Hello,

We look after coolant and parts-washer tanks in machine shops. Tramp oil floats on them, spoils the fluid and smells. We want a drive unit and frame for an 18 inch disk oil skimmer, to bolt on the tank top. It has to turn our disk, take the oil off it and deliver the oil to a bucket outside. We expect to sell 500 a year.

We supply the disk: stainless, 457 mm across, 3.2 mm thick, 4.2 kg, with an 8 mm centre hole. Its set-screw hub has a 5/16 inch bore and is up to 45 mm across and 15 mm long. Keep fixed metal at least 5 mm clear of the disk's rim.

The tank has a flat rim 40 mm wide. It takes two 1/4 inch or M6 bolts, 200 mm apart and 25 mm from the inner edge. The fluid stands 145 to 165 mm below the rim, normally 150. Tanks can be 3 degrees out of level. The oil should fall at least 50 mm beyond the rim's outer edge.

At the normal level we need 4 litres of oil an hour. The unit runs a few hours a day unattended, and often starts with a dry disk. The fluid is water-based and reaches 75 °C, and the room 35 °C. Expect drips and oily mist, but no hosing.

Supply is 115 V, 60 Hz from an earthed outlet within 0.8 m. It must draw no more than 2 A. A 4 mm rod must not reach live parts or anything that spins fast.

One person fits it, so keep it under 5 kg without the disk. People will lean on it: 100 N down on any end must not leave it bent.

The maker has a general machine and fabrication shop with its own finishing and assembly. Its regular suppliers cover castings, mouldings, rubber, turned parts, springs and electrical goods.

Regards

**Design reasoning**

**What the disk and tank fix**

I measure x outward from the rim's inner edge, y along the rim from the housing's middle, and z up from the rim.

- Immersion: with the shaft at z = 38, the disk reaches 228.5 − 38 = 190.5 mm below the rim. Fluid at 145 to 165 mm gives 45.5 to 25.5 mm of immersion. A shaft at 60 would leave only 3.5 mm at the lowest level.
- Oil rate: at the normal level the outer 40 mm gets wet. Both faces at 30 rpm lift 2π(0.2285² − 0.188²) × 1,800 = about 190 m² an hour. Four litres then needs a film of 21 µm.
- Shaft load: 41 N from the disk, plus the drag of whatever cleans it, dry at starting.
- Frame load: 100 N down on any free end.

**Choosing how to turn, wipe and drain**

| Choice | Taken | Rejected, and why |
|---|---|---|
| Drive | Gearmotor, disk directly on its shaft | Belt from a 3,000 rpm motor: 100:1 with a 20 mm pulley needs a 2 m wheel, and two stages need 200 mm wheels |
| Faces wiped | Both | One face: the film would have to be 42 µm |
| Wiper | Flexing plastic blade | Rigid scraper on a spring: adds a pivot and spring in dirty oil |
| Drain | Two sloping troughs into a cross chute | Troughs falling only 3°: level on the worst tank |
| Trough support | One post at the chute end | A second post at the rear: the left trough hangs over open fluid, with nothing below to stand on |

The motor stands outside the tank and the disk hangs inside. The disk's top moves toward the wipers, so the film comes down onto their edges.

**Blades that press without stalling the motor**

Each wiper is acetal, 92 × 53 × 1.5 mm, at 45° to the disk. The free edges stand 0.8 mm apart, so a 3.2 mm disk pushes each aside by 1.2 mm, or 1.7 mm square to the blade.

- Stiffness over the 38 mm beyond the standoff: 3 × 2,700 × 25.9 / 38³ = 3.8 N/mm.
- Force on the disk: 3.8 × 1.7 / cos 45° = about 9 N.
- Dry drag: 2 blades × 9 N × 0.3 × 0.2 m = 1.1 N m.

The gearmotor gives 2 N m at starting and 3 N m running. A 2 mm blade would press 2.4 times as hard and drag about 2.6 N m, which is more than the motor can start against. A 1 mm blade would press with under 3 N even when cold.

The blades wipe from radius 178 to the rim, a band of 50 mm against 45.5 mm of immersion. Slots let each blade move 3 mm either way, or 2.1 mm across the disk, for setting and wear.

**Carrying oil past the rim**

The troughs are 90° V channels with a 34 mm slot between them for the disk. The wipers overhang the slot, so it needs no seal. The troughs fall 11° and the chute 12°, which leaves 8° and 9° on a tank 3° out. The chute's low corner ends at x = 99, which is 59 mm beyond the 40 mm rim.

**One post, and a hand on the far end**

A hand on a trough's rear end acts about 143 mm behind the post's top: 14.3 N m. The post is 34 × 6 mm above its gusset, so the stress there is 14,300 / 204 = 70 MPa. The trough's weld is the worst spot, at an estimated 250 MPa. That would yield S235, so post, bridge and troughs are S355.

The post leans with the troughs and passes the disk's rim with about 7 mm to spare. Post and base are slotted into each other, so the joint locates itself before welding.

Making the base and troughs 5 mm thick instead of 3 would add about 0.8 kg and break the mass limit.

**Shaft and hub room**

The 7.94 mm shaft stands 21 mm beyond the web, to the disk's middle plane. Half the disk takes 1.6 mm and the hub 15, which leaves 4.4 mm to the web. The disk bends the shaft by about 20 MPa. The bearing's permitted side load isn't shown: the gearmotor's supplier must confirm 41 N at 21 mm from the boss.

**A housing that breathes but keeps fingers out**

The fan draws air through six slots 3.5 mm wide, about 845 mm² in all. Air leaves between a raised floor and the walls' inturned feet: 2 × 102.5 × 2.5 = 512 mm². The floor covers the opening below the coil, and the same gap drains the housing. A sponge gasket closes the seam facing the disk.

I estimate a rise of 33 K, so 68 °C inside. That rules out a 60 °C cord, and I take one rated at 105 °C.

**How each piece is made at 500 a year**

This number doesn't pay for press dies or moulds, so nearly everything is cut from sheet.

| Pieces | Material | Process | What it asks of the shape |
|---|---|---|---|
| Base | S235, 3 mm | Laser, press brake | Inside radius 3, holes clear of bends |
| Post, bridge | S355, 6 and 4 mm | Laser | Lap and shoulders that locate the weld |
| Troughs | S355, 3 mm | Laser, one bend | Inside radius 6 against cracking |
| Chute | S235, 2 mm | Laser, one bend | Inside radius 2 |
| Trough and chute ends | S355, S235 | Laser, weld | Corner follows the bend |
| Wipers | Acetal copolymer, 1.5 mm | Routed from sheet | Slots wider than the cutter |
| Motor plate | S235, 5 mm | Laser, drill, tap, countersink | Bare spots for earthing |
| Cover walls, end, floor | DC01, 1.5 mm | Laser, fold walls, weld | Walls in two open pieces |
| Cover rim | S235, 4 mm | Laser, drill, tap | Full thread depth for M4 |
| Gasket | NBR sponge, 3 mm | Steel-rule die | Rim's outline |

The steelwork is powder coated.

**Bought parts**

These are the gearmotor with fan and thermal cut-out, a moulded-plug cord, crimp terminals, ties, strain relief, cord clip, swage standoffs, labels and M4 fasteners. The earth core is the longest, so it lets go last if the cord is torn out. The cover screws sit in bare metal and earth the cover.

**Order of assembly**

1. Weld the ends onto the troughs and chute; swage in the standoffs.
2. Drop the post over the base's web. Weld on the chute, bridge and troughs in a jig, leak test and coat.
3. Weld and coat the cover; add the gasket and labels.
4. Fix the gearmotor to its plate with the two upper screws.
5. Thread the cord through the cover, clip and connect it, slide the cover home, screw it on and press in the strain relief.
6. Fix this drive to the base with two long screws, which pass through web and plate into the gear case.
7. Fit and set the wipers, then test earth, insulation, direction and speed.

**Check against the brief**

| Target | Verdict |
|---|---|
| 4 litres an hour | To be tested; needs a 21 µm film |
| Fluid 145 to 165 mm down | Met: 25.5 to 45.5 mm immersed, 50 mm wiped |
| Rim clearance 5 mm | Met: about 7 mm at the post |
| Disk and hub fit | Met: 5/16 inch shaft, 4.4 mm behind the hub |
| Bolts 200 mm apart, 25 mm in | Met: 8 mm hole and 7 mm slot at those places |
| Tank 3° out | Met: at least 8° of fall left |
| Spout 50 mm past the rim | Met: 59 mm |
| Dry start | To be tested; 1.1 N m against 2 N m |
| Fluid at 75 °C, room at 35 °C | To be tested |
| 2 A | Running, met by rating: 60 / (115 × 0.55) = 0.95 A. Starting, not shown: needs the motor's locked-rotor current |
| Outlet within 0.8 m | Met: 1 m of cord |
| 4 mm rod | Met: 3.5 mm slots, 2.5 mm gap at the floor |
| Drips and oily mist | To be tested; the vents are open |
| A few hours a day unattended | To be tested; the motor has a thermal cut-out |
| Under 5 kg | Met: about 4.5 kg |
| 100 N on any end | To be tested; 250 MPa estimated against 355, with 2.4 mm of sag. The chute's and housing's ends, on the S235 base, are still to be worked out |

Weak spots:

- A hot blade softens to an estimated 3 N. Setting it 1 mm closer to the disk raises the cold dry drag to 1.1 × 2.2 / 1.2 = 2 N m, all that the motor has at starting. If 3 N doesn't wipe clean, the blade needs a plastic that softens less, or the motor more torque.
- The vented housing can't take spray.
- The slow disk is unguarded and can draw fingers in at the wipers. A guard there isn't in the model yet; it must be added, or the buyer asked to supply one.
- Two cover screws lie behind the base's web, so the drive must come off the base before the cover opens.

design.py (build123d, millimetres) builds the pieces and their assembly, and ends with product, the parts list, where each made piece names the folder of its shop programs. Its other words: bodies: what moves as one, the first standing still; joins: how the copies of a body hold; joints: a tree, each at 0 in the pose drawn; after: joints that move first; cables: drawn only; order: each copy with the way it comes from, and how far; show: about six seconds of the product at work; stands: false if it is held, hung or bolted down; mounted: what a wall, door or bench holds; set: formed after fitting; along: threaded on before the wire is fixed; part_of: the larger machine; yearly: how many are made in a year; spec: the ratings, loads, sizes and flows of such a product; harnesses: wires and cables with their ends, holds and runs, cut to length.

FILE: design.py
"""Drive unit and frame of an 18 inch disk oil skimmer. The user sets the disk's hub on the bare shaft, slides the disk in between the wipers and screws it to the hub."""
from math import cos, pi, radians, sin, sqrt, tan

from build123d import *


# Stock; the bends of base and chute have an inside radius of one thickness
FRAME_T, POST_T, BRIDGE_T, TROUGH_T, CHUTE_T, COVER_T, RIM_T, PLATE_T = 3, 6, 4, 3, 2, 1.5, 4, 5
TROUGH_R = 6  # inside radius; the troughs' S355 may crack in a tighter bend
M4, M4_PITCH, M4_CLOSE, M4_CLEAR, M4_SINK = 4, 0.7, 4.3, 4.5, 9.2

# Motor housing: x = 0 is the back of the base's web, y = 0 the housing's middle
BOX_L, BOX_W, BOX_H, BOX_R, BOX_FLOOR = 115, 100, 120, 6, 7
END_GAP = 0.2  # root gap round the cover's end and rim; the bead and its dressed radius are not drawn
BOX_Z = BOX_FLOOR + BOX_H / 2
SLEEVE_X, SLEEVE_L = FRAME_T + PLATE_T, BOX_L - PLATE_T
END_X = FRAME_T + BOX_L
VENT_D, VENT_W, VENT_PITCH, VENT_COUNT, VENT_ANGLE = 48, 3.5, 7, 6, 40
RETURN_W, FLOOR_LAP, AIR_GAP = 18, 12, 2.5  # air leaves between the floor and the walls' returns, which bar splashes
RIM_W, RIM_R, EAR_R = 5, 2, 5.5  # the rim in the cover's mouth bears the gasket and takes four screws
SCREW_INSET, GASKET_T, GASKET_ROOM = 10, 3, 2  # the sleeve's edge meets the plate when the gasket is squeezed by a third
RIM_X = SLEEVE_X + GASKET_ROOM
LABEL_L, LABEL_H, LABEL_T, LABEL_Z = 92, 52, 0.2, 91
END_LABEL_L, END_LABEL_H, END_LABEL_Y, END_LABEL_Z = 48, 30, -21, 45  # between the vents and the cord
TOOTHED_D, TOOTHED_T = 8, 0.5  # toothed washers are drawn flat

# Mains cord, SJTOW 18/3, and what holds it
CORD_D, CORD_Z = 7.8, 20
CORD_R = 32
CORD_L, INSIDE_L, JACKET_L = 1000, 131, 28  # plug to bushing, bushing to clip, clip to the jacket's end
JACKET_LEAN = 20  # past the clip the cord curves on, away from the plate
LIVE_L, NEUTRAL_L, EARTH_L, CORE_R = 85, 95, 115, 8  # the earth core is the longest, so that it lets go last
LOOP_X, LOOP_Y, LOOP_Z, LOOP_W = 11, 15, 108, 18  # its slack is bent into a U over the gear case, clear of stator and rim
RELIEF_D, RELIEF_FLATS, RELIEF_PLAY, RELIEF_L = 15.8, 13.9, 0.3, 8  # the bushing takes a 5/8 inch double-D hole, with room for the coat
RELIEF_HEAD_D, RELIEF_HEAD_H = 18, 5
CLIP_Y, CLIP_Z, CLIP_REACH, CLIP_W, CLIP_T = 38, 55, 9.5, 9, 1.5  # a P-clip on the motor plate keeps the cord out of the way of the rim's ears
EARTH_Y, EARTH_Z, RING_T = 33, 100, 0.8  # a screw of its own for the earth core's ring terminal
PLUG_X, PLUG_Y, PLUG_W, PLUG_H, PLUG_NECK, PLUG_BODY = 68, 74, 24, 20, 15, 18  # behind the housing
HANK_TURNS, TIE_X = (310, 265, 240), 48  # for shipping, the cord is coiled and tied to its plug

# Gearmotor
SHAFT_D, SHAFT_FLAT, SHAFT_Y, SHAFT_Z = 7.94, 0.8, -10, 38  # 5/16 inch shaft with a flat for the hub's set screw
BOLT_PITCH, BOLT_RISE, BOLT_DEPTH = 54, 17, 10  # square of four screws, its middle above the shaft
BOSS_D, BOSS_PLAY, ROTOR_RISE = 14, 0.4, 48  # the boss passes through the plate and rests in the web's notch
CASE_W, CASE_H, CASE_T, CASE_R, CASE_RISE = 64, 75, 24, 5, 22.5  # the gear case
STATOR_W, STATOR_H, STATOR_T, STATOR_X, STATOR_RISE = 60, 70, 32, 30, 34
COIL_W, COIL_H, COIL_RISE, BRACKET_X, FAN_X = 36, 28, 4, 68, 76
TAB_X, TAB_PITCH, TAB_DROP, TAB_L, TAB_W, TAB_T, TAB_GRIP = 36, 14, 6, 8, 6.3, 0.8, 6  # 6.3 x 0.8 quick-connect tabs

# Base
ANGLE_LEG, BASE_FRONT, FOOT_R = 38, -313, 4
WEB_FRONT, TOE_X = -299, 9  # the web stops short, and the foot's toe is bent up under the chute
CHEEK_Z, CHEEK_REAR = 48, -244  # the web rises behind the chute to seat it and to hold the post
BASE_REAR = BOX_W / 2
MOUNT_D, MOUNT_X, MOUNT_Y = 8, 25, -188  # for a 1/4 inch or M6 bolt
MOUNT_PITCH, MOUNT_SLOT = 200, 7  # a slot under the housing takes the square neck of a carriage bolt of that size

# Post, bridge and troughs, which lean together
DISK_X, FALL = -21, 11  # the disk's middle plane; its 8 mm centre hole sits on the shaft's tip, against a hub of 45 x 15 at most
POST_Y, POST_Z, POST_W, POST_H, POST_LIFT, BRIDGE_L = -243, 1, 34, 110, 1.5, 36
LAP_Z, LAP_PLAY = 28, 0.2  # post and web are slotted into each other
GUSSET_W, GUSSET_LOW, GUSSET_RELIEF = 30, 3.5, 4  # the post reaches through the web and down to the foot
TROUGH_LEG, TROUGH_L, TROUGH_SINK = 37, 177, 1.5
SEAT_W = 4  # a shoulder at each top corner of the post seats a trough at 45 degrees, within the weld
LIP_R = 2  # corners at the open ends of troughs and chute

# Chute, which lies between the base's toe and the sloping edge of its cheek
CHUTE_LEG, CHUTE_L, CHUTE_Y, CHUTE_Z, CHUTE_FALL = 53, 202, -307, 24.5, 12

# Wipers: their edges stand 0.8 apart, so a disk 3.2 thick bends each aside by 1.2; they wipe its outer 50, the greatest immersion
WIPER_L, WIPER_W, WIPER_T, WIPER_R = 92, 53, 1.5, 5
WIPER_PITCH, WIPER_EDGE, WIPER_SHIFT, WIPER_SEAT = 68, 10, 39, TROUGH_LEG - 8.5
WIPER_SET, WIPER_SLOT = 3, 5  # slots under the washers centre the pair on the disk, take up wear and let a hot wiper grow
STANDOFF_D, STANDOFF_L, SHANK_D, SWAGE = 10, 8, 6.5, 0.5  # M4 swage standoff, its knurled shank rolled over outside the trough
WASHER_D, WASHER_T, WIPER_SCREW_L = 12, 1, 10
WIPER_Z = TROUGH_T + STANDOFF_L

# Places on the motor plate, as (y, z) from the housing's middle
SHAFT_AT = (SHAFT_Y, SHAFT_Z - BOX_Z)
BOLTS = [(SHAFT_Y + i * BOLT_PITCH / 2, SHAFT_AT[1] + BOLT_RISE + k * BOLT_PITCH / 2) for k in (-1, 1) for i in (-1, 1)]
COVER_SCREWS = [(i * (BOX_W / 2 - SCREW_INSET), k * (BOX_H / 2 - SCREW_INSET)) for k in (-1, 1) for i in (-1, 1)]
EARTH_AT, CLIP_AT = (EARTH_Y, EARTH_Z - BOX_Z), (CLIP_Y, CLIP_Z - BOX_Z)
INNER_W, INNER_H, INNER_R = BOX_W - 2 * (COVER_T + END_GAP), BOX_H - 2 * (COVER_T + END_GAP), BOX_R - COVER_T - END_GAP


def bent_section(leg_x, leg_y, thick, radius):
    """One square bend, about the corner of its outer faces."""
    with BuildSketch() as section:
        Polygon((0, 0), (leg_x, 0), (leg_x, thick), (thick, thick), (thick, leg_y), (0, leg_y), align=None)
        fillet(section.vertices().sort_by_distance((0, 0, 0))[0], radius + thick)
        fillet(section.vertices().sort_by_distance((thick, thick, 0))[0], radius)
    return section.sketch


def under_chute(x, y):
    """The height of the chute's underside."""
    return CHUTE_Z - x * tan(radians(CHUTE_FALL)) + abs(y - CHUTE_Y) / cos(radians(CHUTE_FALL))


def make_base():
    toe_top = [(x, under_chute(x, BASE_FRONT + FRAME_T)) for x in (TOE_X, ANGLE_LEG)]
    seat = [(y, under_chute(FRAME_T, y)) for y in (WEB_FRONT, WEB_FRONT + CHUTE_LEG / 2)]
    with BuildPart() as base:
        with BuildSketch(Plane.XZ.offset(-BASE_REAR)):
            add(bent_section(ANGLE_LEG, ANGLE_LEG, FRAME_T, radius=FRAME_T))
        extrude(amount=BASE_REAR - WEB_FRONT)
        fillet(base.edges().filter_by(Axis.Z).group_by(Axis.X)[-1].sort_by(Axis.Y)[-1], FOOT_R)
        with BuildSketch(Plane.YZ.offset(TOE_X)):
            with Locations((BASE_FRONT, 0)):
                add(bent_section(WEB_FRONT - BASE_FRONT, ANGLE_LEG, FRAME_T, radius=FRAME_T))
        extrude(amount=ANGLE_LEG - TOE_X)
        with BuildSketch(Plane.XZ.offset(-BASE_FRONT)):  # the toe's top slopes with the chute
            Polygon(*toe_top, (ANGLE_LEG, ANGLE_LEG), (TOE_X, ANGLE_LEG), align=None)
        extrude(amount=-FRAME_T, mode=Mode.SUBTRACT)
        with BuildSketch(Plane.YZ):  # the cheek
            Polygon((WEB_FRONT, ANGLE_LEG), (CHEEK_REAR + CHEEK_Z - ANGLE_LEG, ANGLE_LEG), (CHEEK_REAR, CHEEK_Z), (WEB_FRONT, CHEEK_Z), align=None)
        extrude(amount=FRAME_T)
        with BuildSketch(Plane.YZ):  # the chute's seat, the post's slot, the notch for the motor's boss, and two screw holes
            Polygon(*seat, (WEB_FRONT, seat[1][1]), align=None)
            with Locations(Location((POST_Y, POST_Z), FALL) * Pos(-POST_T / 2, LAP_Z)):
                Rectangle(POST_T + LAP_PLAY, CHEEK_Z, align=(Align.CENTER, Align.MIN))
            with Locations((SHAFT_Y, SHAFT_Z)):
                Circle((BOSS_D + BOSS_PLAY) / 2)
            with Locations([(y, z + BOX_Z) for y, z in BOLTS[:2]]):
                Circle(M4_CLEAR / 2)
        extrude(amount=FRAME_T, mode=Mode.SUBTRACT)
        with BuildSketch():
            with Locations((MOUNT_X, MOUNT_Y)):
                Circle(MOUNT_D / 2)
            with Locations((ANGLE_LEG, MOUNT_Y + MOUNT_PITCH)):
                SlotCenterToCenter(2 * (ANGLE_LEG - MOUNT_X), MOUNT_SLOT)
        extrude(amount=FRAME_T, mode=Mode.SUBTRACT)
    return base.part


def make_post():
    """A strip with a gusset, which drops over the base's web."""
    edge, back, front = POST_W / 2, -DISK_X - LAP_PLAY / 2, FRAME_T - DISK_X + LAP_PLAY / 2
    top, corner = POST_H - BRIDGE_T, POST_H - TROUGH_SINK
    shoulder = [(edge, corner - 2 * SEAT_W), (edge + SEAT_W, corner - SEAT_W), (edge + corner - top, top)]
    with BuildPart() as post:
        with BuildSketch(Plane.XZ):
            Polygon(*[(-x, z) for x, z in shoulder[::-1]], (-edge, POST_LIFT), (back, POST_LIFT), (back, LAP_Z), (front, LAP_Z),
                    (front, GUSSET_LOW + GUSSET_RELIEF), (front + GUSSET_RELIEF, GUSSET_LOW), (front + GUSSET_W, GUSSET_LOW),
                    (front + GUSSET_W, GUSSET_LOW + POST_T), (front + POST_T, CHEEK_Z), (edge, CHEEK_Z), *shoulder, align=None)
        extrude(amount=POST_T)
    return post.part


def make_bridge():
    with BuildPart() as bridge:
        Box(POST_W, BRIDGE_L, BRIDGE_T, align=(Align.CENTER, Align.MAX, Align.MIN))
    return bridge.part


def wiper_holes(side):
    """On a trough's inner wall; side is 1 for the left trough and -1 for the right."""
    return [(WIPER_SEAT, side * WIPER_SHIFT + k * WIPER_PITCH / 2) for k in (-1, 1)]


def channel(leg, length, thick, radius, side=1, holes=()):
    """Its open end points to -y, or to +y if side is -1."""
    with BuildPart() as vee:
        with BuildSketch(Plane.XZ):
            add(bent_section(leg, leg, thick, radius))
        extrude(amount=length / 2, both=True)
        mouth = vee.faces().sort_by(Axis.Y, reverse=side < 0)[0]
        fillet(mouth.edges().sort_by(SortBy.LENGTH)[:2], LIP_R)
        if holes:
            with Locations(holes):
                Hole(SHANK_D / 2)
    return vee.part


def channel_end(leg, thick, radius):
    with BuildPart() as end:
        with BuildSketch(Plane.XZ) as outline:
            Polygon((0, 0), (leg, 0), (leg, thick), (thick, leg), (0, leg), align=None)
            fillet(outline.vertices().sort_by_distance((0, 0, 0))[0], radius + thick)
        extrude(amount=thick / 2, both=True)
    return end.part


def make_left_trough():
    return channel(TROUGH_LEG, TROUGH_L, TROUGH_T, TROUGH_R, 1, wiper_holes(1))


def make_right_trough():
    return channel(TROUGH_LEG, TROUGH_L, TROUGH_T, TROUGH_R, -1, wiper_holes(-1))


def make_trough_end():
    return channel_end(TROUGH_LEG, TROUGH_T, TROUGH_R)


def make_chute():
    return channel(CHUTE_LEG, CHUTE_L, CHUTE_T, radius=CHUTE_T)


def make_chute_end():
    return channel_end(CHUTE_LEG, CHUTE_T, radius=CHUTE_T)


def make_wiper():
    with BuildPart() as wiper:
        with BuildSketch() as outline:
            with Locations((WIPER_W / 2 - WIPER_EDGE, 0)):
                Rectangle(WIPER_W, WIPER_L)
            fillet(outline.vertices().group_by(Axis.X)[0], WIPER_R)
            with GridLocations(0, WIPER_PITCH, 1, 2):
                SlotCenterToCenter(2 * WIPER_SET, WIPER_SLOT, mode=Mode.SUBTRACT)
        extrude(amount=WIPER_T)
    return wiper.part


def make_motor_plate():
    """Lies with its outer face on z = 0 and its body above."""
    with BuildPart() as plate:
        with BuildSketch():
            RectangleRounded(BOX_W, BOX_H, BOX_R)
        extrude(amount=PLATE_T)
        with Locations(SHAFT_AT):
            Hole((BOSS_D + BOSS_PLAY) / 2)
        with Locations(BOLTS):
            Hole(M4_CLEAR / 2)
        with Locations(EARTH_AT, CLIP_AT):
            Hole(M4 / 2)
        with Locations([Location((y, z, 0), (180, 0, 0)) for y, z in COVER_SCREWS]):
            CounterSinkHole(M4_CLEAR / 2, M4_SINK / 2, counter_sink_angle=90)
    return plate.part


def cover_walls(keep):
    # Each wall is turned in at its foot; the back is folded by itself and welded flush to the top's lip
    with BuildPart() as walls:
        with BuildSketch():
            RectangleRounded(BOX_W, BOX_H, BOX_R)
            offset(amount=-COVER_T, mode=Mode.SUBTRACT)
            Rectangle(BOX_W - 2 * RETURN_W, BOX_H, align=(Align.CENTER, Align.MAX), mode=Mode.SUBTRACT)
            with Locations((0, BOX_H / 2 - RETURN_W)):
                Rectangle(BOX_W, BOX_H, align=(Align.MIN, Align.MAX), mode=keep)
        extrude(amount=SLEEVE_L)
    return walls.part


def make_cover_sleeve():
    return cover_walls(Mode.SUBTRACT)


def make_cover_back():
    return cover_walls(Mode.INTERSECT)


def make_cover_floor():
    with BuildPart() as floor:
        Box(END_X - COVER_T - RIM_X - RIM_T, BOX_W - 2 * (RETURN_W - FLOOR_LAP), COVER_T, align=(Align.MIN, Align.CENTER, Align.MIN))
    return floor.part


def make_cover_end():
    with BuildPart() as end:
        with BuildSketch():
            RectangleRounded(INNER_W, INNER_H, INNER_R)
            with Locations(Location((SHAFT_Y, SHAFT_AT[1] + ROTOR_RISE), VENT_ANGLE)):  # vents, behind the fan
                for k in range(VENT_COUNT):
                    across = (k - (VENT_COUNT - 1) / 2) * VENT_PITCH
                    with Locations((0, across)):
                        SlotOverall(round(sqrt(VENT_D**2 - 4 * across**2)), VENT_W, mode=Mode.SUBTRACT)
        extrude(amount=COVER_T)
        with BuildSketch():
            with Locations((0, CORD_Z - BOX_Z)):
                Circle((RELIEF_D + RELIEF_PLAY) / 2)
                Rectangle(2 * RELIEF_D, RELIEF_FLATS + RELIEF_PLAY, mode=Mode.INTERSECT)
        extrude(amount=COVER_T, mode=Mode.SUBTRACT)
    return end.part


def rim_opening():
    """The corners of the opening that the motor passes through, with their radii; an ear is left for each screw."""
    (ear_y, ear_z), side, top = [at - EAR_R for at in COVER_SCREWS[-1]], INNER_W / 2 - RIM_W, INNER_H / 2 - RIM_W
    quarter = [(side, ear_z, RIM_R), (ear_y, ear_z, EAR_R), (ear_y, top, RIM_R)]
    return [(i * y, k * z, r) for i, k in ((1, 1), (-1, 1), (-1, -1), (1, -1)) for y, z, r in quarter[::i * k]]


def rim_frame(thick, hole):
    with BuildPart() as frame:
        with BuildSketch() as outline:
            RectangleRounded(INNER_W, INNER_H, INNER_R)
            Polygon(*[corner[:2] for corner in rim_opening()], align=None, mode=Mode.SUBTRACT)
            for y, z, radius in rim_opening():
                fillet(outline.vertices().sort_by_distance((y, z, 0))[0], radius)
        extrude(amount=thick)
        with Locations(COVER_SCREWS):
            Hole(hole / 2)
    return frame.part


def make_cover_rim():
    return rim_frame(RIM_T, M4)


def make_cover_gasket():
    return rim_frame(GASKET_T, M4_CLEAR)


# Bought parts
def tab_places():
    """On the side of the coil, away from the fan."""
    return [Location((COIL_W / 2, -TAB_DROP, TAB_X + k * TAB_PITCH), (0, 90, 0)) for k in (0, 1)]


def make_gearmotor():
    """Gear case, shaded-pole motor and fan, with the mounting face on z = 0 and the shaft on the z axis."""
    with BuildPart() as motor:
        with BuildSketch():
            with Locations((0, CASE_RISE)):
                RectangleRounded(CASE_W, CASE_H, CASE_R)
        extrude(amount=CASE_T)
        Cylinder(BOSS_D / 2, SLEEVE_X, align=(Align.CENTER, Align.CENTER, Align.MAX))
        with BuildSketch(Plane.XY.offset(STATOR_X)):
            with Locations((0, STATOR_RISE)):
                RectangleRounded(STATOR_W, STATOR_H, 6)
        extrude(amount=STATOR_T)
        with BuildSketch(Plane.XY.offset(CASE_T)):  # coil, and the rotor's bearing brackets
            with Locations((0, COIL_RISE)):
                RectangleRounded(COIL_W, COIL_H, 3)
            with Locations((0, ROTOR_RISE)):
                SlotOverall(56, 18)
        extrude(amount=BRACKET_X - CASE_T)
        with Locations(tab_places()):
            Box(TAB_W, TAB_T, TAB_L, align=(Align.CENTER, Align.CENTER, Align.MIN))
        with Locations((0, ROTOR_RISE, BRACKET_X)):
            Cylinder(2.5, FAN_X - BRACKET_X, align=(Align.CENTER, Align.CENTER, Align.MIN))
        with BuildSketch(Plane.XY.offset(FAN_X)):  # fan
            with Locations((0, ROTOR_RISE)):
                Circle(7)
                with PolarLocations(15, 5):
                    Rectangle(20, 2)
        extrude(amount=14)
        with Locations(Location((0, 0, 0), (180, 0, 0))):
            with Locations((0, -BOLT_RISE)):
                with GridLocations(BOLT_PITCH, BOLT_PITCH, 2, 2):
                    Hole(M4 / 2, BOLT_DEPTH)
            Hole(SHAFT_D / 2 + 0.03, CASE_T - 4)
    return motor.part


def make_output_shaft():
    tip = SLEEVE_X - DISK_X
    with BuildPart() as shaft:
        with BuildSketch(Plane.XY.offset(-tip)):
            Circle(SHAFT_D / 2)
        extrude(amount=tip + CASE_T - 4.1)
        chamfer(shaft.edges().sort_by(Axis.Z)[0], 0.5)
        with Locations((0, SHAFT_FLAT - SHAFT_D / 2, -tip)):
            Box(SHAFT_D, SHAFT_D, 18, align=(Align.CENTER, Align.MAX, Align.MIN), mode=Mode.SUBTRACT)
    return shaft.part


def make_ring(outside, thick):
    with BuildPart() as ring:
        with BuildSketch():
            Circle(outside / 2)
        extrude(amount=thick)
        Hole(M4_CLOSE / 2)
    return ring.part


def make_standoff():
    """As swaged, with the trough's outer face on z = 0."""
    with BuildPart() as standoff:
        for low, high, d in ((-SWAGE, 0, SHANK_D + 2 * SWAGE), (0, TROUGH_T, SHANK_D), (TROUGH_T, WIPER_Z, STANDOFF_D)):
            with Locations((0, 0, low)):
                Cylinder(d / 2, high - low, align=(Align.CENTER, Align.CENTER, Align.MIN))
        Hole(M4 / 2)
    return standoff.part


def make_screw(length, head_h, head_r):
    with BuildPart() as screw:
        Cylinder(M4, head_h, align=(Align.CENTER, Align.CENTER, Align.MIN))
        fillet(screw.edges().sort_by(Axis.Z)[-1], head_r)
        Cylinder(M4 / 2, length, align=(Align.CENTER, Align.CENTER, Align.MAX))
    return screw.part


def make_slotted_screw(length):
    with BuildPart() as screw:
        add(make_screw(length, 2.4, 1.2))
        with Locations((0, 0, 2.4)):
            Box(2 * M4, 1.2, 2.4, mode=Mode.SUBTRACT)
    return screw.part


def make_cross_screw(length):
    with BuildPart() as screw:
        add(make_screw(length, 3.1, 1.7))
        with Locations((0, 0, 3.1)):
            Box(4.4, 1, 4, mode=Mode.SUBTRACT)
            Box(1, 4.4, 4, mode=Mode.SUBTRACT)
    return screw.part


def make_countersunk_screw(length):
    with BuildPart() as screw:
        Cylinder(M4 / 2, length, align=(Align.CENTER, Align.CENTER, Align.MAX))
        Cone(M4 / 2, 4.48, 2.48, align=(Align.CENTER, Align.CENTER, Align.MAX))
        with BuildSketch():
            RegularPolygon(1.25, 6, major_radius=False)
        extrude(amount=-1.8, mode=Mode.SUBTRACT)
    return screw.part


def make_strain_relief():
    """Its head lies on z = 0, and its barb snaps behind the cover's end. It is drawn as closed on the cord."""
    neck, groove = RELIEF_D / 2, COVER_T + RELIEF_PLAY
    with BuildPart() as relief:
        with BuildSketch(Plane.XZ):
            Polygon((0, -RELIEF_L), (neck - 0.5, -RELIEF_L), (neck + 0.7, -groove), (neck, -groove), (neck, 0), (0, 0), align=None)
        revolve(axis=Axis.Z)
        Box(2 * RELIEF_D, RELIEF_FLATS, 2 * RELIEF_D, mode=Mode.INTERSECT)
        Cylinder(RELIEF_HEAD_D / 2, RELIEF_HEAD_H, align=(Align.CENTER, Align.CENTER, Align.MIN))
        chamfer(relief.edges().sort_by(Axis.Z)[-1], 1.5)
        Hole(CORD_D / 2)
    return relief.part


def make_cord_clip():
    """Its screw stands on the z axis, and the cord runs along y. It is drawn as closed on the cord."""
    with BuildPart() as clip:
        with BuildSketch(Plane.XZ):
            with Locations((-CLIP_W / 2, 0)):
                Rectangle(CLIP_W / 2 + CLIP_REACH, 2 * CLIP_T, align=Align.MIN)
            with Locations((CLIP_REACH, CLIP_T + CORD_D / 2)):
                Circle(CORD_D / 2 + CLIP_T)
                Circle(CORD_D / 2, mode=Mode.SUBTRACT)
        extrude(amount=CLIP_W / 2, both=True)
        Hole(M4_CLOSE / 2)
    return clip.part


def make_label(length, height):
    with BuildPart() as label:
        with BuildSketch():
            RectangleRounded(length, height, 1)
        extrude(amount=LABEL_T)
    return label.part


def make_plug():
    """NEMA 5-15: two blades 12.7 apart and an earth pin. The cord enters at the origin."""
    face = Plane.YZ.offset(-PLUG_NECK - PLUG_BODY)
    with BuildPart() as plug:
        with BuildSketch(Plane.YZ):
            Circle(CORD_D / 2 + 1.5)
        with BuildSketch(Plane.YZ.offset(-PLUG_NECK)):
            RectangleRounded(PLUG_W, PLUG_H, 5)
        loft()
        extrude(plug.faces().sort_by(Axis.X)[0], amount=PLUG_BODY)
        with BuildSketch(face):
            with Locations((-6.35, -5), (6.35, -5)):
                Rectangle(1.5, 6.35)
        extrude(amount=-17)
        with BuildSketch(face):
            with Locations((0, 6.9)):
                Circle(2.4)
        extrude(amount=-20)
    return plug.part


def on_plate(x, at=(0, 0)):
    """A place in the housing, with its z along the shaft, toward the vents."""
    return Location(Plane.YZ) * Pos(at[0], at[1] + BOX_Z, x)


def trough_at(side):
    """The corner of a trough's outer faces, halfway along it; its inner wall is the flat leg."""
    reach = TROUGH_LEG / sqrt(2)
    middle = Location((0, TROUGH_L / 2 - BRIDGE_L, POST_H - TROUGH_SINK), (0, 0, 90 - 90 * side))
    return POST_AT * middle * Location((-POST_W / 2 - reach, 0, -reach), (0, -45, 0))


def wiper_seats(height):
    return [trough_at(side) * Pos(x, y, height) for side in (1, -1) for x, y in wiper_holes(side)]


POST_AT = Location((DISK_X, POST_Y, POST_Z), (FALL, 0, 0))
CHUTE_AT = Location((0, CHUTE_Y, CHUTE_Z), (0, CHUTE_FALL, 0)) * Rot(0, 0, 90) * Rot(0, -45, 0)
MOTOR_AT = on_plate(SLEEVE_X, SHAFT_AT)
OUTWARD = Rot(180, 0, 0)
EARTH_SEAT, CLIP_SEAT = on_plate(SLEEVE_X, EARTH_AT), on_plate(SLEEVE_X, CLIP_AT) * Rot(0, 0, 180)
PLUG_AT = (PLUG_X, PLUG_Y, PLUG_H / 2)
BOLT_SEATS = [on_plate(x, at) * OUTWARD for x, at in zip((0, 0, FRAME_T, FRAME_T), BOLTS)]

if __name__ == "__main__":
    trough_end, wiper, standoff = make_trough_end(), make_wiper(), make_standoff()
    washer, wiper_screw = make_ring(WASHER_D, WASHER_T), make_slotted_screw(WIPER_SCREW_L)
    toothed_washer = make_ring(TOOTHED_D, TOOTHED_T)
    base_screw, motor_screw, cover_screw = make_cross_screw(16), make_cross_screw(12), make_countersunk_screw(12)
    assembly = Compound(children=[
        Location() * make_base(),  # Base-1
        POST_AT * make_post(),  # Post-1
        POST_AT * Pos(0, 0, POST_H - BRIDGE_T) * make_bridge(),  # Bridge-1
        trough_at(1) * make_left_trough(),  # Left trough-1
        trough_at(-1) * make_right_trough(),  # Right trough-1
        *[trough_at(side) * Pos(0, side * (TROUGH_L + TROUGH_T) / 2) * trough_end for side in (1, -1)],  # Trough end
        CHUTE_AT * make_chute(),  # Chute-1
        CHUTE_AT * Pos(0, (CHUTE_L + CHUTE_T) / 2) * make_chute_end(),  # Chute end-1
        *[place * standoff for place in wiper_seats(0)],  # Standoff
        *[trough_at(side) * Pos(WIPER_SEAT, side * WIPER_SHIFT, WIPER_Z) * wiper for side in (1, -1)],  # Wiper
        *[place * washer for place in wiper_seats(WIPER_Z + WIPER_T)],  # Wiper washer
        *[place * wiper_screw for place in wiper_seats(WIPER_Z + WIPER_T + WASHER_T)],  # Wiper screw
        on_plate(FRAME_T) * make_motor_plate(),  # Motor plate-1
        MOTOR_AT * make_gearmotor(),  # Gearmotor-1
        MOTOR_AT * make_output_shaft(),  # Output shaft-1
        *[place * toothed_washer for place in [*BOLT_SEATS, EARTH_SEAT]],  # Toothed washer
        *[place * Pos(0, 0, TOOTHED_T) * base_screw for place in BOLT_SEATS[:2]],  # Base screw
        *[place * Pos(0, 0, TOOTHED_T) * motor_screw for place in BOLT_SEATS[2:]],  # Motor screw
        EARTH_SEAT * Pos(0, 0, TOOTHED_T + RING_T) * make_cross_screw(6),  # Earth screw-1
        CLIP_SEAT * make_cord_clip(),  # Cord clip-1
        CLIP_SEAT * Pos(0, 0, 2 * CLIP_T) * make_cross_screw(8),  # Clip screw-1
        on_plate(SLEEVE_X) * make_cover_sleeve(),  # Cover sleeve-1
        on_plate(SLEEVE_X) * make_cover_back(),  # Cover back-1
        on_plate(END_X - COVER_T) * make_cover_end(),  # Cover end-1
        on_plate(RIM_X) * make_cover_rim(),  # Cover rim-1
        Location((RIM_X + RIM_T, 0, BOX_FLOOR + COVER_T + AIR_GAP)) * make_cover_floor(),  # Cover floor-1
        on_plate(RIM_X - GASKET_T) * make_cover_gasket(),  # Cover gasket-1
        *[on_plate(FRAME_T + 0.1, at) * OUTWARD * cover_screw for at in COVER_SCREWS],  # Cover screw
        on_plate(END_X, (0, CORD_Z - BOX_Z)) * make_strain_relief(),  # Strain relief-1
        Location((FRAME_T + BOX_L / 2, -BOX_W / 2, LABEL_Z), (90, 0, 0)) * make_label(LABEL_L, LABEL_H),  # Rating label-1
        on_plate(END_X, (END_LABEL_Y, END_LABEL_Z - BOX_Z)) * make_label(END_LABEL_L, END_LABEL_H),  # End label-1
        Location(PLUG_AT) * make_plug(),  # Plug-1
    ])


def made(folder, material, finish):
    return {"folder": folder, "material": material, "finish": finish}


def copies(name, *numbers):
    return [f"{name}-{n}" for n in numbers]


def put(names, side, travel=30):
    return {"put": names, "from": list(side), "travel": travel}


def way(place, x, y, z):
    """A direction of that place, in the product's frame."""
    return list((place * Pos(x, y, z)).position - place.position)


def hank_turn(tie, length, to):
    """One turn of the coiled cord, from a tie on the plug."""
    (x, y, z), r = TIES[tie], length / (2 * pi)
    return [tie, length, *[[x - r * sin(radians(a)), y + r - r * cos(radians(a)), z] for a in range(45, 315, 45)], to]


def coil_lead(tab, length):
    """A core arches from the jacket's end, and comes down to its tab between the stator and the cover's back."""
    x, _, z = TABS[tab]
    return ["jacket", length, list((JACKET_END * Pos(CORE_R, 0, CORE_R)).position), [x, CORD_Y + CORE_R / 2, z + 2 * CORE_R], tab]


FRAME_BLUE, COVER_BLUE = "#1348b4 paint", "#2843a8 paint"
MOTOR = "shaded-pole gearmotor 115 V 60 Hz 60 W, 30 rpm clockwise facing the shaft, 3 N m (2 N m starting), with fan and thermal cut-out"
LEFT, RIGHT, FRONT, BACK, UP = (-1, 0, 0), (1, 0, 0), (0, -1, 0), (0, 1, 0), (0, 0, 1)
CORD_X, CORD_Y = SLEEVE_X + CLIP_T + CORD_D / 2, CLIP_Y - CLIP_REACH
JACKET_END = Location((CORD_X, CORD_Y, CLIP_Z), (0, JACKET_LEAN / 2, 0)) * Location((0, 0, JACKET_L), (0, JACKET_LEAN / 2, 0))
TABS = {name: list((MOTOR_AT * place * Pos(0, 0, TAB_GRIP)).position) for name, place in zip(("live", "neutral"), tab_places())}
TIES = {f"tie{k + 2}": [TIE_X, PLUG_Y + k * PLUG_W / 3, PLUG_H + CORD_D / 2] for k in (-1, 0, 1)}
EARTH_LOOP = [[LOOP_X + LOOP_W, CORD_Y - CORD_D / 2, LOOP_Z], [LOOP_X + LOOP_W, -LOOP_Y, LOOP_Z],
              [LOOP_X, -LOOP_Y, LOOP_Z], [LOOP_X, LOOP_Y, LOOP_Z]]
AMPS = 1  # 60 W at 115 V, with a shaded-pole motor's power factor of about 0.55
CORES = [("L", "black", "live", AMPS), ("N", "white", "neutral", AMPS), ("PE", "green", "earth", 0)]

product = {
    "name": "Disk oil skimmer drive unit",
    "yearly": 500,
    "part_of": "18 inch disk oil skimmer on a coolant tank",  # the disk comes with its set-screw hub; neither is part of this unit
    "pieces": {
        "Base": made("base", "mild steel S235", FRAME_BLUE),
        "Post": made("post", "structural steel S355", FRAME_BLUE),
        "Bridge": made("bridge", "structural steel S355", FRAME_BLUE),
        "Left trough": made("left_trough", "structural steel S355", FRAME_BLUE),
        "Right trough": made("right_trough", "structural steel S355", FRAME_BLUE),
        "Trough end": made("trough_end", "structural steel S355", FRAME_BLUE),
        "Chute": made("chute", "mild steel S235", FRAME_BLUE),
        "Chute end": made("chute_end", "mild steel S235", FRAME_BLUE),
        "Wiper": made("wiper", "acetal (POM)", "#e4e0d0 plastic"),  # the copolymer, which bears hot coolant and doesn't swell
        "Motor plate": made("motor_plate", "mild steel S235", COVER_BLUE),
        "Cover sleeve": made("cover_sleeve", "steel DC01", COVER_BLUE),
        "Cover back": made("cover_back", "steel DC01", COVER_BLUE),
        "Cover end": made("cover_end", "steel DC01", COVER_BLUE),
        "Cover floor": made("cover_floor", "steel DC01", COVER_BLUE),
        "Cover rim": made("cover_rim", "mild steel S235", COVER_BLUE),
        "Cover gasket": made("cover_gasket", "foam", "black rubber"),  # closed-cell NBR sponge, self-adhesive, drawn at its free thickness
        "Gearmotor": {"bought": MOTOR, "material": "zinc", "finish": "zinc steel", "grams": 1250, "threads": [
            {"male": False, "d": M4, "pitch": M4_PITCH, "from": [y - SHAFT_Y, z - SHAFT_AT[1], 0], "to": [y - SHAFT_Y, z - SHAFT_AT[1], BOLT_DEPTH]} for y, z in BOLTS]},
        "Output shaft": {"bought": MOTOR, "material": "steel C45", "finish": "steel", "grams": 20},
        "Standoff": {"bought": "round swage standoff M4, 10 x 8, with a knurled shank for 3 mm sheet", "material": "stainless steel 303", "finish": "stainless steel",
                     "grams": 5, "set": True, "threads": [{"male": False, "d": M4, "pitch": M4_PITCH, "from": [0, 0, WIPER_Z], "to": [0, 0, TROUGH_T]}]},
        "Wiper screw": {"bought": "slotted pan head screw ISO 1580 M4x10 A2 with locking patch", "material": "stainless steel 304", "finish": "stainless steel", "grams": 2,
                        "threads": [{"male": True, "d": M4, "pitch": M4_PITCH, "from": [0, 0, 0], "to": [0, 0, -WIPER_SCREW_L]}]},
        "Wiper washer": {"bought": "large washer ISO 7093 M4 A2", "material": "stainless steel 304", "finish": "stainless steel", "grams": 0.8},
        "Base screw": {"bought": "ISO7045 M4x16"},
        "Motor screw": {"bought": "ISO7045 M4x12"},
        "Earth screw": {"bought": "ISO7045 M4x6"},
        "Clip screw": {"bought": "ISO7045 M4x8"},
        "Cover screw": {"bought": "ISO10642 M4x12", "finish": "zinc steel"},  # in bare countersinks and threads, so the four earth the cover
        "Toothed washer": {"bought": "toothed lock washer DIN 6797 M4 A2", "material": "stainless spring steel 301", "finish": "stainless steel", "grams": 0.2},
        "Cord clip": {"bought": "heat-stabilised nylon P-clip, cord clamp for a 7.8 mm cord, M4 hole", "material": "PA6", "finish": "black plastic", "grams": 1},
        "Strain relief": {"bought": "split snap-in strain relief bushing, cord grip for a 7.8 mm cord in a 5/8 inch double-D hole", "material": "PA6", "finish": "black plastic", "grams": 2},
        "Rating label": {"bought": "blank self-adhesive polyester label 92 x 52", "material": "PET", "finish": "#d4d2cc plastic", "grams": 1},
        "End label": {"bought": "blank self-adhesive polyester label 48 x 30", "material": "PET", "finish": "#e6d8b0 plastic", "grams": 0.4},
        "Plug": {"bought": "NEMA 5-15P mains plug 125 V, moulded on its oil-resistant SJTOW 18/3 cord rated 105 C", "material": "PVC", "finish": "black plastic", "grams": 30},
    },
    "bodies": {"frame": ["Base-1"], "shaft": ["Output shaft-1"]},
    "joins": [  # all welds are TIG, and those of the channels' ends are oil-tight; the beads are not drawn
        ["Post-1", "Base-1", "weld"], ["Bridge-1", "Post-1", "weld"], ["Chute-1", "Base-1", "weld"], ["Chute end-1", "Chute-1", "weld"],
        *[["Left trough-1", other, "weld"] for other in ("Trough end-1", "Bridge-1", "Post-1")],
        *[["Right trough-1", other, "weld"] for other in ("Trough end-2", "Bridge-1", "Post-1")],
        ["Cover back-1", "Cover sleeve-1", "weld"], ["Cover rim-1", "Cover sleeve-1", "weld"], ["Cover rim-1", "Cover back-1", "weld"],  # oil-tight
        *[["Cover end-1", wall, "weld"] for wall in ("Cover sleeve-1", "Cover back-1", "Cover floor-1")], ["Cover floor-1", "Cover rim-1", "weld"],
        *[[f"Standoff-{n}", "Left trough-1" if n < 3 else "Right trough-1", "stake"] for n in (1, 2, 3, 4)],
        ["Cover gasket-1", "Cover rim-1", "glue"], ["Strain relief-1", "Cover end-1", "snap"],
        ["Rating label-1", "Cover sleeve-1", "glue"], ["End label-1", "Cover end-1", "glue"],
    ],
    "joints": [{"name": "drive", "type": "hinge", "on": "frame", "moves": "shaft", "at": [SLEEVE_X, SHAFT_Y, SHAFT_Z], "axis": [1, 0, 0]}],
    "harnesses": [{
        "name": "Mains cord", "after": "Cord clip-1",
        "ends": {
            "plug": {"on": "Plug-1", "by": "mould", "at": PLUG_AT, "out": RIGHT},
            "jacket": {"by": "strip", "at": list(JACKET_END.position), "along": way(JACKET_END, *UP)},
            # Tinned crimp terminals for 22 to 18 AWG: a ring between toothed washer and screw head, then two fully insulated receptacles
            "earth": {"on": "Earth screw-1", "by": "ring M4", "at": [SLEEVE_X + TOOTHED_T, EARTH_Y, EARTH_Z], "out": [0, -2, 1], "row": RIGHT, "after": "Earth screw-1"},
            **{name: {"on": "Gearmotor-1", "by": "spade 6.3", "at": at, "out": BACK, "row": RIGHT, "after": "Earth screw-1"} for name, at in TABS.items()}},
        "holds": {
            "clip": {"by": "Cord clip-1", "at": [CORD_X, CORD_Y, CLIP_Z], "along": UP},
            "bushing": {"by": "Strain relief-1", "at": [END_X + (RELIEF_HEAD_H - RELIEF_L) / 2, 0, CORD_Z], "along": LEFT, "after": "Strain relief-1"},
            **{name: {"tie": "Plug-1", "at": at, "along": LEFT, "after": "Wiper screw-4"} for name, at in TIES.items()}},  # releasable; the user takes them off
        "runs": [
            ["bushing", INSIDE_L, [CORD_X + CORD_R, CORD_Y, CORD_Z], "clip", JACKET_L, "jacket"],
            coil_lead("live", LIVE_L), coil_lead("neutral", NEUTRAL_L), {"via": ["jacket", EARTH_L, *EARTH_LOOP, "earth"], "dressed": True},
            ["bushing", CORD_L - sum(HANK_TURNS), [END_X + RELIEF_HEAD_H + CORD_R, CORD_R, CORD_D], [END_X, 2 * CORD_R, CORD_D], "tie1"],
            *map(hank_turn, TIES, HANK_TURNS, ("tie2", "tie3", "plug"))],
        "cables": [{"kind": "3x0.82 mains cord SJTOW 18/3, 300 V, 105 C", "d": CORD_D, "from": "plug", "to": "jacket",
                    "cores": [[net, net, net, colour, amps] for net, colour, _, amps in CORES]}],
        "wires": [[net, f"jacket.{net}", f"{end}.1", f"AWG18 {colour}", amps] for net, colour, end, amps in CORES],  # the cord's own cores
    }],
    "order": [
        {"group": "chute", "steps": [{"put": ["Chute-1"]}, put(["Chute end-1"], way(CHUTE_AT, 0, 1, 0))]},
        {"group": "left trough", "steps": [
            {"put": ["Left trough-1"]}, put(["Trough end-1"], way(POST_AT, 0, 1, 0)), put(copies("Standoff", 1, 2), way(trough_at(1), *UP), 15)]},
        {"group": "right trough", "steps": [
            {"put": ["Right trough-1"]}, put(["Trough end-2"], way(POST_AT, 0, 1, 0)), put(copies("Standoff", 3, 4), way(trough_at(-1), *UP), 15)]},
        {"group": "cover", "steps": [
            {"put": ["Cover sleeve-1"]}, put(["Cover rim-1"], LEFT), put(["Cover back-1"], (0, 1, 0)),
            put(["Cover floor-1"], RIGHT, 120), put(["Cover end-1"], RIGHT),  # it is now coated
            put(["Cover gasket-1"], LEFT), put(["Rating label-1"], FRONT), put(["End label-1"], RIGHT)]},
        {"group": "drive", "steps": [
            {"put": ["Motor plate-1"]}, put(["Gearmotor-1", "Output shaft-1"], RIGHT, 50),
            put(copies("Toothed washer", 3, 4), LEFT), put(copies("Motor screw", 1, 2), LEFT),
            # The cord comes with its plug; its terminals are threaded in through the cover's empty hole, and the cover waits further out on the cord
            put(["Plug-1"], UP), *[put([name], RIGHT, 100) for name in ("Cord clip-1", "Clip screw-1", "Toothed washer-5", "Earth screw-1")],
            # The cover slides home along the cord; the bushing is closed on the jacket's mark and pressed in
            put(["@cover"], RIGHT, 120), put(copies("Cover screw", 1, 2, 3, 4), LEFT), put(["Strain relief-1"], RIGHT)]},
        {"put": ["Base-1"]}, put(["Post-1"], way(POST_AT, *UP), 60), put(["@chute"], (0, -0.3, 1), 80), put(["Bridge-1"], UP),
        put(["@left trough"], UP, 60), put(["@right trough"], UP, 60),  # in a jig that ties their rear ends; the frame is now coated
        put(["@drive"], RIGHT, 70), put(copies("Toothed washer", 1, 2), LEFT), put(copies("Base screw", 1, 2), LEFT),
        *[put(names, way(trough_at(side), *UP), 40) for side, wiper, n in ((1, "Wiper-1", 1), (-1, "Wiper-2", 3)) for names in (
            [wiper], copies("Wiper washer", n, n + 1), copies("Wiper screw", n, n + 1))],
    ],
    "show": [{"move": {"drive": 1080}, "seconds": 6, "steady": True}],  # 30 rpm; the disk's top moves toward the wipers
    "stands": False,
    "mounted": ["Base-1"],  # by the user's two bolts in the tank top, one at each end
    "spec": {
        "volts": 115, "watts": 60, "grams": 4500,
        "work": [{"drive": "drive", "by": "motor", "out": "drive", "travel": 360, "newtons": 1200, "rated": 3000}],  # the wipers drag up to 1200 N mm on a dry disk
        "mates": [["Output shaft-1", "shaft 5/16 in with flat"], ["Base-1", f"holes {MOUNT_PITCH}"]],
        "loads": [{"joint": "drive", "newton_metres": 3},
                  {"on": "Output shaft-1", "newtons": 41, "way": [0, 0, -1], "at": [DISK_X, SHAFT_Y, SHAFT_Z]},  # a stainless disk
                  *[{"on": copy, "newtons": 100, "way": [0, 0, -1]} for copy in ("Trough end-1", "Trough end-2", "Chute end-1", "Cover end-1")]],  # a hand leans on it
    },
}
